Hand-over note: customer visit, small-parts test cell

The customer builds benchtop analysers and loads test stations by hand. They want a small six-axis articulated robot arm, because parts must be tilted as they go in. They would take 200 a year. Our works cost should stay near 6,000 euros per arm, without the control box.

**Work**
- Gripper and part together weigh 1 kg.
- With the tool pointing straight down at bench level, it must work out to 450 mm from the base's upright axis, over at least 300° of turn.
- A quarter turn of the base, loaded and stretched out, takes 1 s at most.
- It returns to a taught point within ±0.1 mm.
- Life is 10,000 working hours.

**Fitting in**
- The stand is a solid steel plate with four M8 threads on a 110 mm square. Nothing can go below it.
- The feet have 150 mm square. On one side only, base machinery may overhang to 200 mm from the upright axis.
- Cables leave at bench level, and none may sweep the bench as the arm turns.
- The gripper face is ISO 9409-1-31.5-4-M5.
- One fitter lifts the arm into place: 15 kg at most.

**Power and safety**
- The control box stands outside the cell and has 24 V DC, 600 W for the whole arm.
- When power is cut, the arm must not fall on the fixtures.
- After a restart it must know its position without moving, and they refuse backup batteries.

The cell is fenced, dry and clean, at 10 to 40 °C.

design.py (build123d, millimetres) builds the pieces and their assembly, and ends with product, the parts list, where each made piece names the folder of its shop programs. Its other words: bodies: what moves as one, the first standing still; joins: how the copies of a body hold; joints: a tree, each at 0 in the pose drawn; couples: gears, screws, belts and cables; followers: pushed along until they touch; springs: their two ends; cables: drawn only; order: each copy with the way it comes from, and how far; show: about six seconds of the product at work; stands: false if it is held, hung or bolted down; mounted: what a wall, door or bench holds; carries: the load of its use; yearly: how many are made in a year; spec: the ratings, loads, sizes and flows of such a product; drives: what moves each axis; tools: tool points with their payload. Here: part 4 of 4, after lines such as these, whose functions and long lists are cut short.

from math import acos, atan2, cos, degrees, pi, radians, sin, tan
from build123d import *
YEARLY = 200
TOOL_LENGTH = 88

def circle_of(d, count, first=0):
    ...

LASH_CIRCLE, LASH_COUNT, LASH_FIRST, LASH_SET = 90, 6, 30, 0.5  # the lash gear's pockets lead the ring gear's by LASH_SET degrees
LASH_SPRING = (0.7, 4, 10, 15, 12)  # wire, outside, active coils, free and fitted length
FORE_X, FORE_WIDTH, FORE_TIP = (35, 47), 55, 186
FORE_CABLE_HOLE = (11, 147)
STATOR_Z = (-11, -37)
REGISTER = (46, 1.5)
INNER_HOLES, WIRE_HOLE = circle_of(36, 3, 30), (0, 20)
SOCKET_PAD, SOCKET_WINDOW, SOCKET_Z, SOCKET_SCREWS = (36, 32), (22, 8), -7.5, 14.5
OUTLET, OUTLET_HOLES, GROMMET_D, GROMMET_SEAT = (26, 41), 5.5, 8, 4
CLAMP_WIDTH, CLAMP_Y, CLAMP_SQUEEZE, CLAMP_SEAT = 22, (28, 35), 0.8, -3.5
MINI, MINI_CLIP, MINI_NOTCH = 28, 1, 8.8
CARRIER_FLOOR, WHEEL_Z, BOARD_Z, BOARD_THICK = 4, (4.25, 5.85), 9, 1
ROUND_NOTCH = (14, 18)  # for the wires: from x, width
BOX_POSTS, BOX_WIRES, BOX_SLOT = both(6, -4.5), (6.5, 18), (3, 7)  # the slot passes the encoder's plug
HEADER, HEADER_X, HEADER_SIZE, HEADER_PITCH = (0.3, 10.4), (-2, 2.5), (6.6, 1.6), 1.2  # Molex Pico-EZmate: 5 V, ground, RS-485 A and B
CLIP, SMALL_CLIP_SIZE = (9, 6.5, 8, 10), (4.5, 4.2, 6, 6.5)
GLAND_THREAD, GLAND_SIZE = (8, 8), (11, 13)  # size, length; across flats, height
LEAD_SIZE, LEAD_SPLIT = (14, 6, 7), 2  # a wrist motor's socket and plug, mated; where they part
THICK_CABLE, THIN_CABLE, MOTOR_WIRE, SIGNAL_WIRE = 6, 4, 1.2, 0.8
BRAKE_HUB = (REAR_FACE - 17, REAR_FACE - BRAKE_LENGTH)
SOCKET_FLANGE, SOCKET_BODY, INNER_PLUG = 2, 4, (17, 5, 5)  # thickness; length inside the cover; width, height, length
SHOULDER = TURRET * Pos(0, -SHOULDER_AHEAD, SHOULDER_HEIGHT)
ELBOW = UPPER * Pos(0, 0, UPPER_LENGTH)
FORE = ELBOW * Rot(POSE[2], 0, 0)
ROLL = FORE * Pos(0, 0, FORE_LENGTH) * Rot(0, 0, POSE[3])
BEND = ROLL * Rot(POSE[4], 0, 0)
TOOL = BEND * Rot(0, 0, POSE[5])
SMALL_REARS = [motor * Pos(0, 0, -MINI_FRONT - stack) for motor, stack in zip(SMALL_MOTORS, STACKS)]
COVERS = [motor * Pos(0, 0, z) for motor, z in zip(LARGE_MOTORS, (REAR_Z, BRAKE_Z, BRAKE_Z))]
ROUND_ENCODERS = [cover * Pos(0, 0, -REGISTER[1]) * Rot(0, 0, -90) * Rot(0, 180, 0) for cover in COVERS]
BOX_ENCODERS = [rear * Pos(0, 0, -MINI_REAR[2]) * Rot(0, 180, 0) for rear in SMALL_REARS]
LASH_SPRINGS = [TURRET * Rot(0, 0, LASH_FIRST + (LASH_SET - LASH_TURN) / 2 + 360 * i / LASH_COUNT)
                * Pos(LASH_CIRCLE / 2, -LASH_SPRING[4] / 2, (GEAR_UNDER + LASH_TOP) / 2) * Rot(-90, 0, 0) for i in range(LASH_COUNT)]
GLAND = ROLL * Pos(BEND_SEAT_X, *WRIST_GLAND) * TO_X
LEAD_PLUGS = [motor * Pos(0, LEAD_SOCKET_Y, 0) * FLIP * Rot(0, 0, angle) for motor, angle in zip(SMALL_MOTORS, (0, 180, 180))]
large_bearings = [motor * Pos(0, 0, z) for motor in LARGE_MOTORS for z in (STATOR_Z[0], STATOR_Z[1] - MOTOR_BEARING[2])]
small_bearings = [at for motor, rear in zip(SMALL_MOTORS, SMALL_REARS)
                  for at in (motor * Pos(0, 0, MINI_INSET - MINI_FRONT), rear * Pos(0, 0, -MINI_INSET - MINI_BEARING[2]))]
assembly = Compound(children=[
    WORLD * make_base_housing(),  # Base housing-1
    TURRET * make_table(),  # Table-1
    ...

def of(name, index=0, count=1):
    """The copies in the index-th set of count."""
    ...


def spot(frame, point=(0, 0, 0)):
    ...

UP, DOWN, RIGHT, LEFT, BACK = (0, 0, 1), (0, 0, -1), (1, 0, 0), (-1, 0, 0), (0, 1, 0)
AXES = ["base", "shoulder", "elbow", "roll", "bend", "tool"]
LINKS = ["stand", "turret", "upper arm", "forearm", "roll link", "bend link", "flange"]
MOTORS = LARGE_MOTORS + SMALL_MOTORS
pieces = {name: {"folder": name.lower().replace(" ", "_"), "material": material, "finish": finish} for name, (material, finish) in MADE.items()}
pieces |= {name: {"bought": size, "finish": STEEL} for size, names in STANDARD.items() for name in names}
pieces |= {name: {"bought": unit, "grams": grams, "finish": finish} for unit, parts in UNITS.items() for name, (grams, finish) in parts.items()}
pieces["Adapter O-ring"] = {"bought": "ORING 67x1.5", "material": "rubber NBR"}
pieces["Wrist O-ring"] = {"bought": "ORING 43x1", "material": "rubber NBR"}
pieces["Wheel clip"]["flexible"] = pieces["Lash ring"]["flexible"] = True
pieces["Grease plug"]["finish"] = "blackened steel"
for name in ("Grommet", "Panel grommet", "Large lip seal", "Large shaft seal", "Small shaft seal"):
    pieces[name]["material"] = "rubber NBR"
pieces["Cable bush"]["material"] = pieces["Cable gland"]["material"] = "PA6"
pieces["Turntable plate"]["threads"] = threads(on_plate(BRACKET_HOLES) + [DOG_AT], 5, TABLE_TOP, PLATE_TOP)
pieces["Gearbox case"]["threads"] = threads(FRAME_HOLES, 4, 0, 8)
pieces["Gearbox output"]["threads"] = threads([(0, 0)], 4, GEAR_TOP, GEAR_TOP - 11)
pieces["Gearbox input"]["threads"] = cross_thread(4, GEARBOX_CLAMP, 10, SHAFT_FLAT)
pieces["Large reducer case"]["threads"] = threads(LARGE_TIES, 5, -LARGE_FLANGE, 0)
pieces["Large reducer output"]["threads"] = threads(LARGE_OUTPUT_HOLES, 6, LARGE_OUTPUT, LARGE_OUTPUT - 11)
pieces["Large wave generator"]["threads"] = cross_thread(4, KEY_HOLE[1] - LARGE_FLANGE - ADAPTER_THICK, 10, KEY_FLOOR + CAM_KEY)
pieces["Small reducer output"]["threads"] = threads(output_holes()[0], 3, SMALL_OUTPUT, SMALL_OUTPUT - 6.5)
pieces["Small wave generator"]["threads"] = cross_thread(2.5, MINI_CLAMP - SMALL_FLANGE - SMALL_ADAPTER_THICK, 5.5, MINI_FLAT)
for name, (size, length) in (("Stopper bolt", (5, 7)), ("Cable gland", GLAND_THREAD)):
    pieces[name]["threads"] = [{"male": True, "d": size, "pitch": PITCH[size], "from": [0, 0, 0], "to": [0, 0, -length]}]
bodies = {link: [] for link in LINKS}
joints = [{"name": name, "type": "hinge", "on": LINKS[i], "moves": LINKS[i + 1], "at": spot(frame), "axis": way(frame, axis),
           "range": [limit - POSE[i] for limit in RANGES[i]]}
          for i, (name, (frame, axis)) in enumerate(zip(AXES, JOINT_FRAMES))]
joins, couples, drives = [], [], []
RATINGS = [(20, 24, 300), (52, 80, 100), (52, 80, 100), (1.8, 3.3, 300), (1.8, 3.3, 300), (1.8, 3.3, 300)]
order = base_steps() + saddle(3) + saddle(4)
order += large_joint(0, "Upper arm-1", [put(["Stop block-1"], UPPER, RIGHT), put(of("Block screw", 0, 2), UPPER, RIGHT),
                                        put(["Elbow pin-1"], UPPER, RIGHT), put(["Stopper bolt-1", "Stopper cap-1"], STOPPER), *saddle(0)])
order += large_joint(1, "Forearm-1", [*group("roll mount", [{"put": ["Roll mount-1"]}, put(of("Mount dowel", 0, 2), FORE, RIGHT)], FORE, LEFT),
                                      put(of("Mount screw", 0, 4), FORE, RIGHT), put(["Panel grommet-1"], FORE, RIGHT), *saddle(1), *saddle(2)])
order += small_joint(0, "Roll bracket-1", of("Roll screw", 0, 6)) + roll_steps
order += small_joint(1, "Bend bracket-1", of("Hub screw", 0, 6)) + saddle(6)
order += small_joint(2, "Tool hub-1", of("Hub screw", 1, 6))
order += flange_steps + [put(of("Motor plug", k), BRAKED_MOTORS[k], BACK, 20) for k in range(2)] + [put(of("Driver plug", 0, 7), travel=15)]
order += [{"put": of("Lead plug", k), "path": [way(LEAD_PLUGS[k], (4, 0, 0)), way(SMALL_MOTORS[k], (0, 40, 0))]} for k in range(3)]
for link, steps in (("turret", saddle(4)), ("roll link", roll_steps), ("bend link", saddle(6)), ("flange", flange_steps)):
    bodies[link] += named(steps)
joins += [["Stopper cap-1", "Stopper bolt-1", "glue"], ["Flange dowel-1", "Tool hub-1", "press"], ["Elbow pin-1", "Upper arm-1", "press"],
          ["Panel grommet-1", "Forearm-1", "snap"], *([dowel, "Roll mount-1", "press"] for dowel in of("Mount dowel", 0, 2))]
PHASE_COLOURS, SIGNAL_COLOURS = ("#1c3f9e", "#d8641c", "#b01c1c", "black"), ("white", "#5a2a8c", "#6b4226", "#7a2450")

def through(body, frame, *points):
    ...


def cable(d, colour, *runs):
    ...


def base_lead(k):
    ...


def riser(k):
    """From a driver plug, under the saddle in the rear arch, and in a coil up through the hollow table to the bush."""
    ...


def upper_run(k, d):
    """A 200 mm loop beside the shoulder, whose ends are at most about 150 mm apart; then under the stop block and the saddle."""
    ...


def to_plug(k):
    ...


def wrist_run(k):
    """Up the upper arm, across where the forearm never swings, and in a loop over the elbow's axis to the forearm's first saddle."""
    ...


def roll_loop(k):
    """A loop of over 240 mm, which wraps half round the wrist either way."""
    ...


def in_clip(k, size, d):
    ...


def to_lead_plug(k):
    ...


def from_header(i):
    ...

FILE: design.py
def large_wires(axis):
    """Winding, brake and encoder to the inner plug, or to the ends of the base's two leads."""
    link, frame, cover = LINKS[axis], MOTORS[axis], COVERS[axis]
    back = SOCKET_PAD[1] - 1 - INNER_PLUG[2] if axis else CLAMP_Y[0] + 1
    wires = []
    for i, (x, y) in enumerate(circle_of(2.7, 6)[:6 if axis else 4]):
        start = STATOR_Z[1] - 3.4 if i < 4 else BRAKE_HUB[1] + 5
        end = (1.5 * x - 2, back, y + SOCKET_Z) if axis else (0.8 * x - OUTLET_HOLES, back, 0.7 * y + SOCKET_Z)
        wires.append(cable(MOTOR_WIRE, (*PHASE_COLOURS, "#b01c1c", "white")[i], through(link, frame, ((x, WIRE_HOLE[1] + y, start), DOWN)),
                           through(link, cover, ((x, WIRE_HOLE[1] + y, -REGISTER[1]), DOWN), (end, (-0.3, 1, -0.05)))))
    for i, colour in enumerate(SIGNAL_COLOURS):
        x = OUTLET_HOLES + HEADER_PITCH * (i - 1.5)
        wires.append(cable(SIGNAL_WIRE, colour, through(link, ROUND_ENCODERS[axis], from_header(i), ((ROUND_NOTCH[0], x + 0.5, BOARD_Z + 1.6), (1, -0.2, -0.3))),
                           through(link, cover, ((x, back, SOCKET_Z), BACK))))
    return wires


def small_wires(k):
    """Terminal block and encoder to the lead socket."""
    link, encoder, socket, top = LINKS[k + 3], BOX_ENCODERS[k], LEAD_PLUGS[k], LEAD_SIZE[2]
    side = -1 if k else 1
    wires = [cable(MOTOR_WIRE, colour, through(link, SMALL_REARS[k], ((1.6 * i - 2.4, MINI / 2 + 2.5, 3), UP)),
                   through(link, socket, ((side * 1.6 * (i - 1.5) - 2.5, side * 1.6, top), DOWN))) for i, colour in enumerate(PHASE_COLOURS[::-1])]
    for i, colour in enumerate(SIGNAL_COLOURS):
        x, y = BOX_WIRES[0] + 0.6 * (1.5 - i), BOX_WIRES[1] + 2.6 - 0.7 * (i % 2)
        wires.append(cable(SIGNAL_WIRE, colour,
                           through(link, encoder, from_header(i), ((8 - 0.8 * i, 15, BOARD_Z + 2.2), BACK), *(((x, y, z), DOWN) for z in (BOARD_Z - 2, -3))),
                           through(link, socket, ((side * 1.2 * (i - 1.5) - 2.5, -side, top), DOWN))))
    return wires


cables = [
    base_lead(0), base_lead(1),
    cable(THICK_CABLE, "black", riser(0), through("turret", SHOULDER, ((-6, 47, -32), (-7, 4, 6))), in_clip(0, CLIP, THICK_CABLE),
          through("turret", SHOULDER, ((-90, 52, -10), (-1, 0, 0.2))), to_plug(0)),
    cable(THICK_CABLE, "black", riser(1), upper_run(0, THICK_CABLE),
          through("upper arm", ELBOW, ((16, 46, -48), (0, 0.35, 0.9)), ((-8, 54, -14), (-1, 0.05, 0.2)), ((-45, 52, -5), (-1, -0.1, 0.1))), to_plug(1)),
    cable(THIN_CABLE, "black", wrist_run(0),
          through("forearm", FORE, ((FORE_X[1] + 16, FORE_CABLE_HOLE[0], FORE_CABLE_HOLE[1] - 16), UP), ((FORE_X[1], *FORE_CABLE_HOLE), LEFT),
                  ((FORE_X[0] + 4, *FORE_CABLE_HOLE), LEFT)), to_lead_plug(0)),
    cable(THIN_CABLE, "black", roll_loop(1), through("forearm", FORE, ((78, -9, 200), (-1, 0.3, -0.1))), in_clip(1, SMALL_CLIP_SIZE, THIN_CABLE),
          through("roll link", ROLL, ((50, -32, -43), (5, -7, 4)), ((64, -30, -24), (4, 7, 5))), to_lead_plug(1)),
    # J6 passes the gland into the gap between hub and cheek, where 77 mm of it bend round J5's axis inside the wrist's outline
    cable(THIN_CABLE, "black", roll_loop(2), through("roll link", GLAND, *(((0, 0, z), DOWN) for z in (GLAND_SIZE[1], -GLAND_THREAD[1]))),
          through("roll link", ROLL, ((10, 5.5, -16), (0, -0.2, 1))), in_clip(2, SMALL_CLIP_SIZE, THIN_CABLE),
          through("bend link", BEND, ((20, -11, 41), (-6, -8, 2)), ((-6, -22, 41), LEFT)), to_lead_plug(2)),
    *(wire for k in range(3) for wire in large_wires(k) + small_wires(k)),
]

product = {
    "name": "Six-axis stepper-driven robot arm, 1 kg payload",
    "yearly": YEARLY,
    "pieces": pieces,
    "bodies": bodies,
    "joins": joins,
    "joints": joints,
    "couples": couples,
    "followers": [{"joint": "lash gear", "between": ["Lash gear-1", "Base pinion-1"], "toward": -1}],
    "springs": [{"copy": copy, "from": ["lash gear", spot(frame)], "to": ["turret", spot(frame, (0, 0, LASH_SPRING[4]))]}
                for copy, frame in zip(of("Lash spring", 0, LASH_COUNT), LASH_SPRINGS)],
    "drives": drives,
    "cables": cables,
    "order": order,
    "tools": [{"on": "Tool flange-1", "at": spot(TOOL, (0, 0, TOOL_LENGTH)), "payload_kg": 1}],
    "carries": [{"on": ["Tool flange-1"], "newtons": 10}],
    "stands": False,
    "mounted": ["Base housing-1"],
    "spec": {"grams": 12500, "volts": 24, "watts": 600, "mates": [["Tool flange-1", "PCD 31.5"], ["Base housing-1", "holes 110"]],
             "loads": [{"joint": name, "newton_metres": peak} for name, (_, peak, _) in zip(AXES, RATINGS)]},
    "show": [
        {"move": {"base": -50, "shoulder": 45, "elbow": -25, "roll": 28.5, "bend": 15, "tool": 107}, "seconds": 1.2},
        {"move": {"base": -50, "shoulder": 70, "elbow": -35, "roll": 28.5, "bend": 1, "tool": 107}, "seconds": 0.7},
        {"move": {"base": 20, "shoulder": 15, "elbow": -50, "roll": 118, "bend": -10, "tool": 200}, "seconds": 1.3},
        {"move": {"base": 125, "shoulder": 65, "elbow": -30, "roll": 28.5, "bend": 1, "tool": 17}, "seconds": 1.5},
        {"move": {"base": 0, "shoulder": 0, "elbow": 0, "roll": 0, "bend": 0, "tool": 0}, "seconds": 1.5},
    ],
}
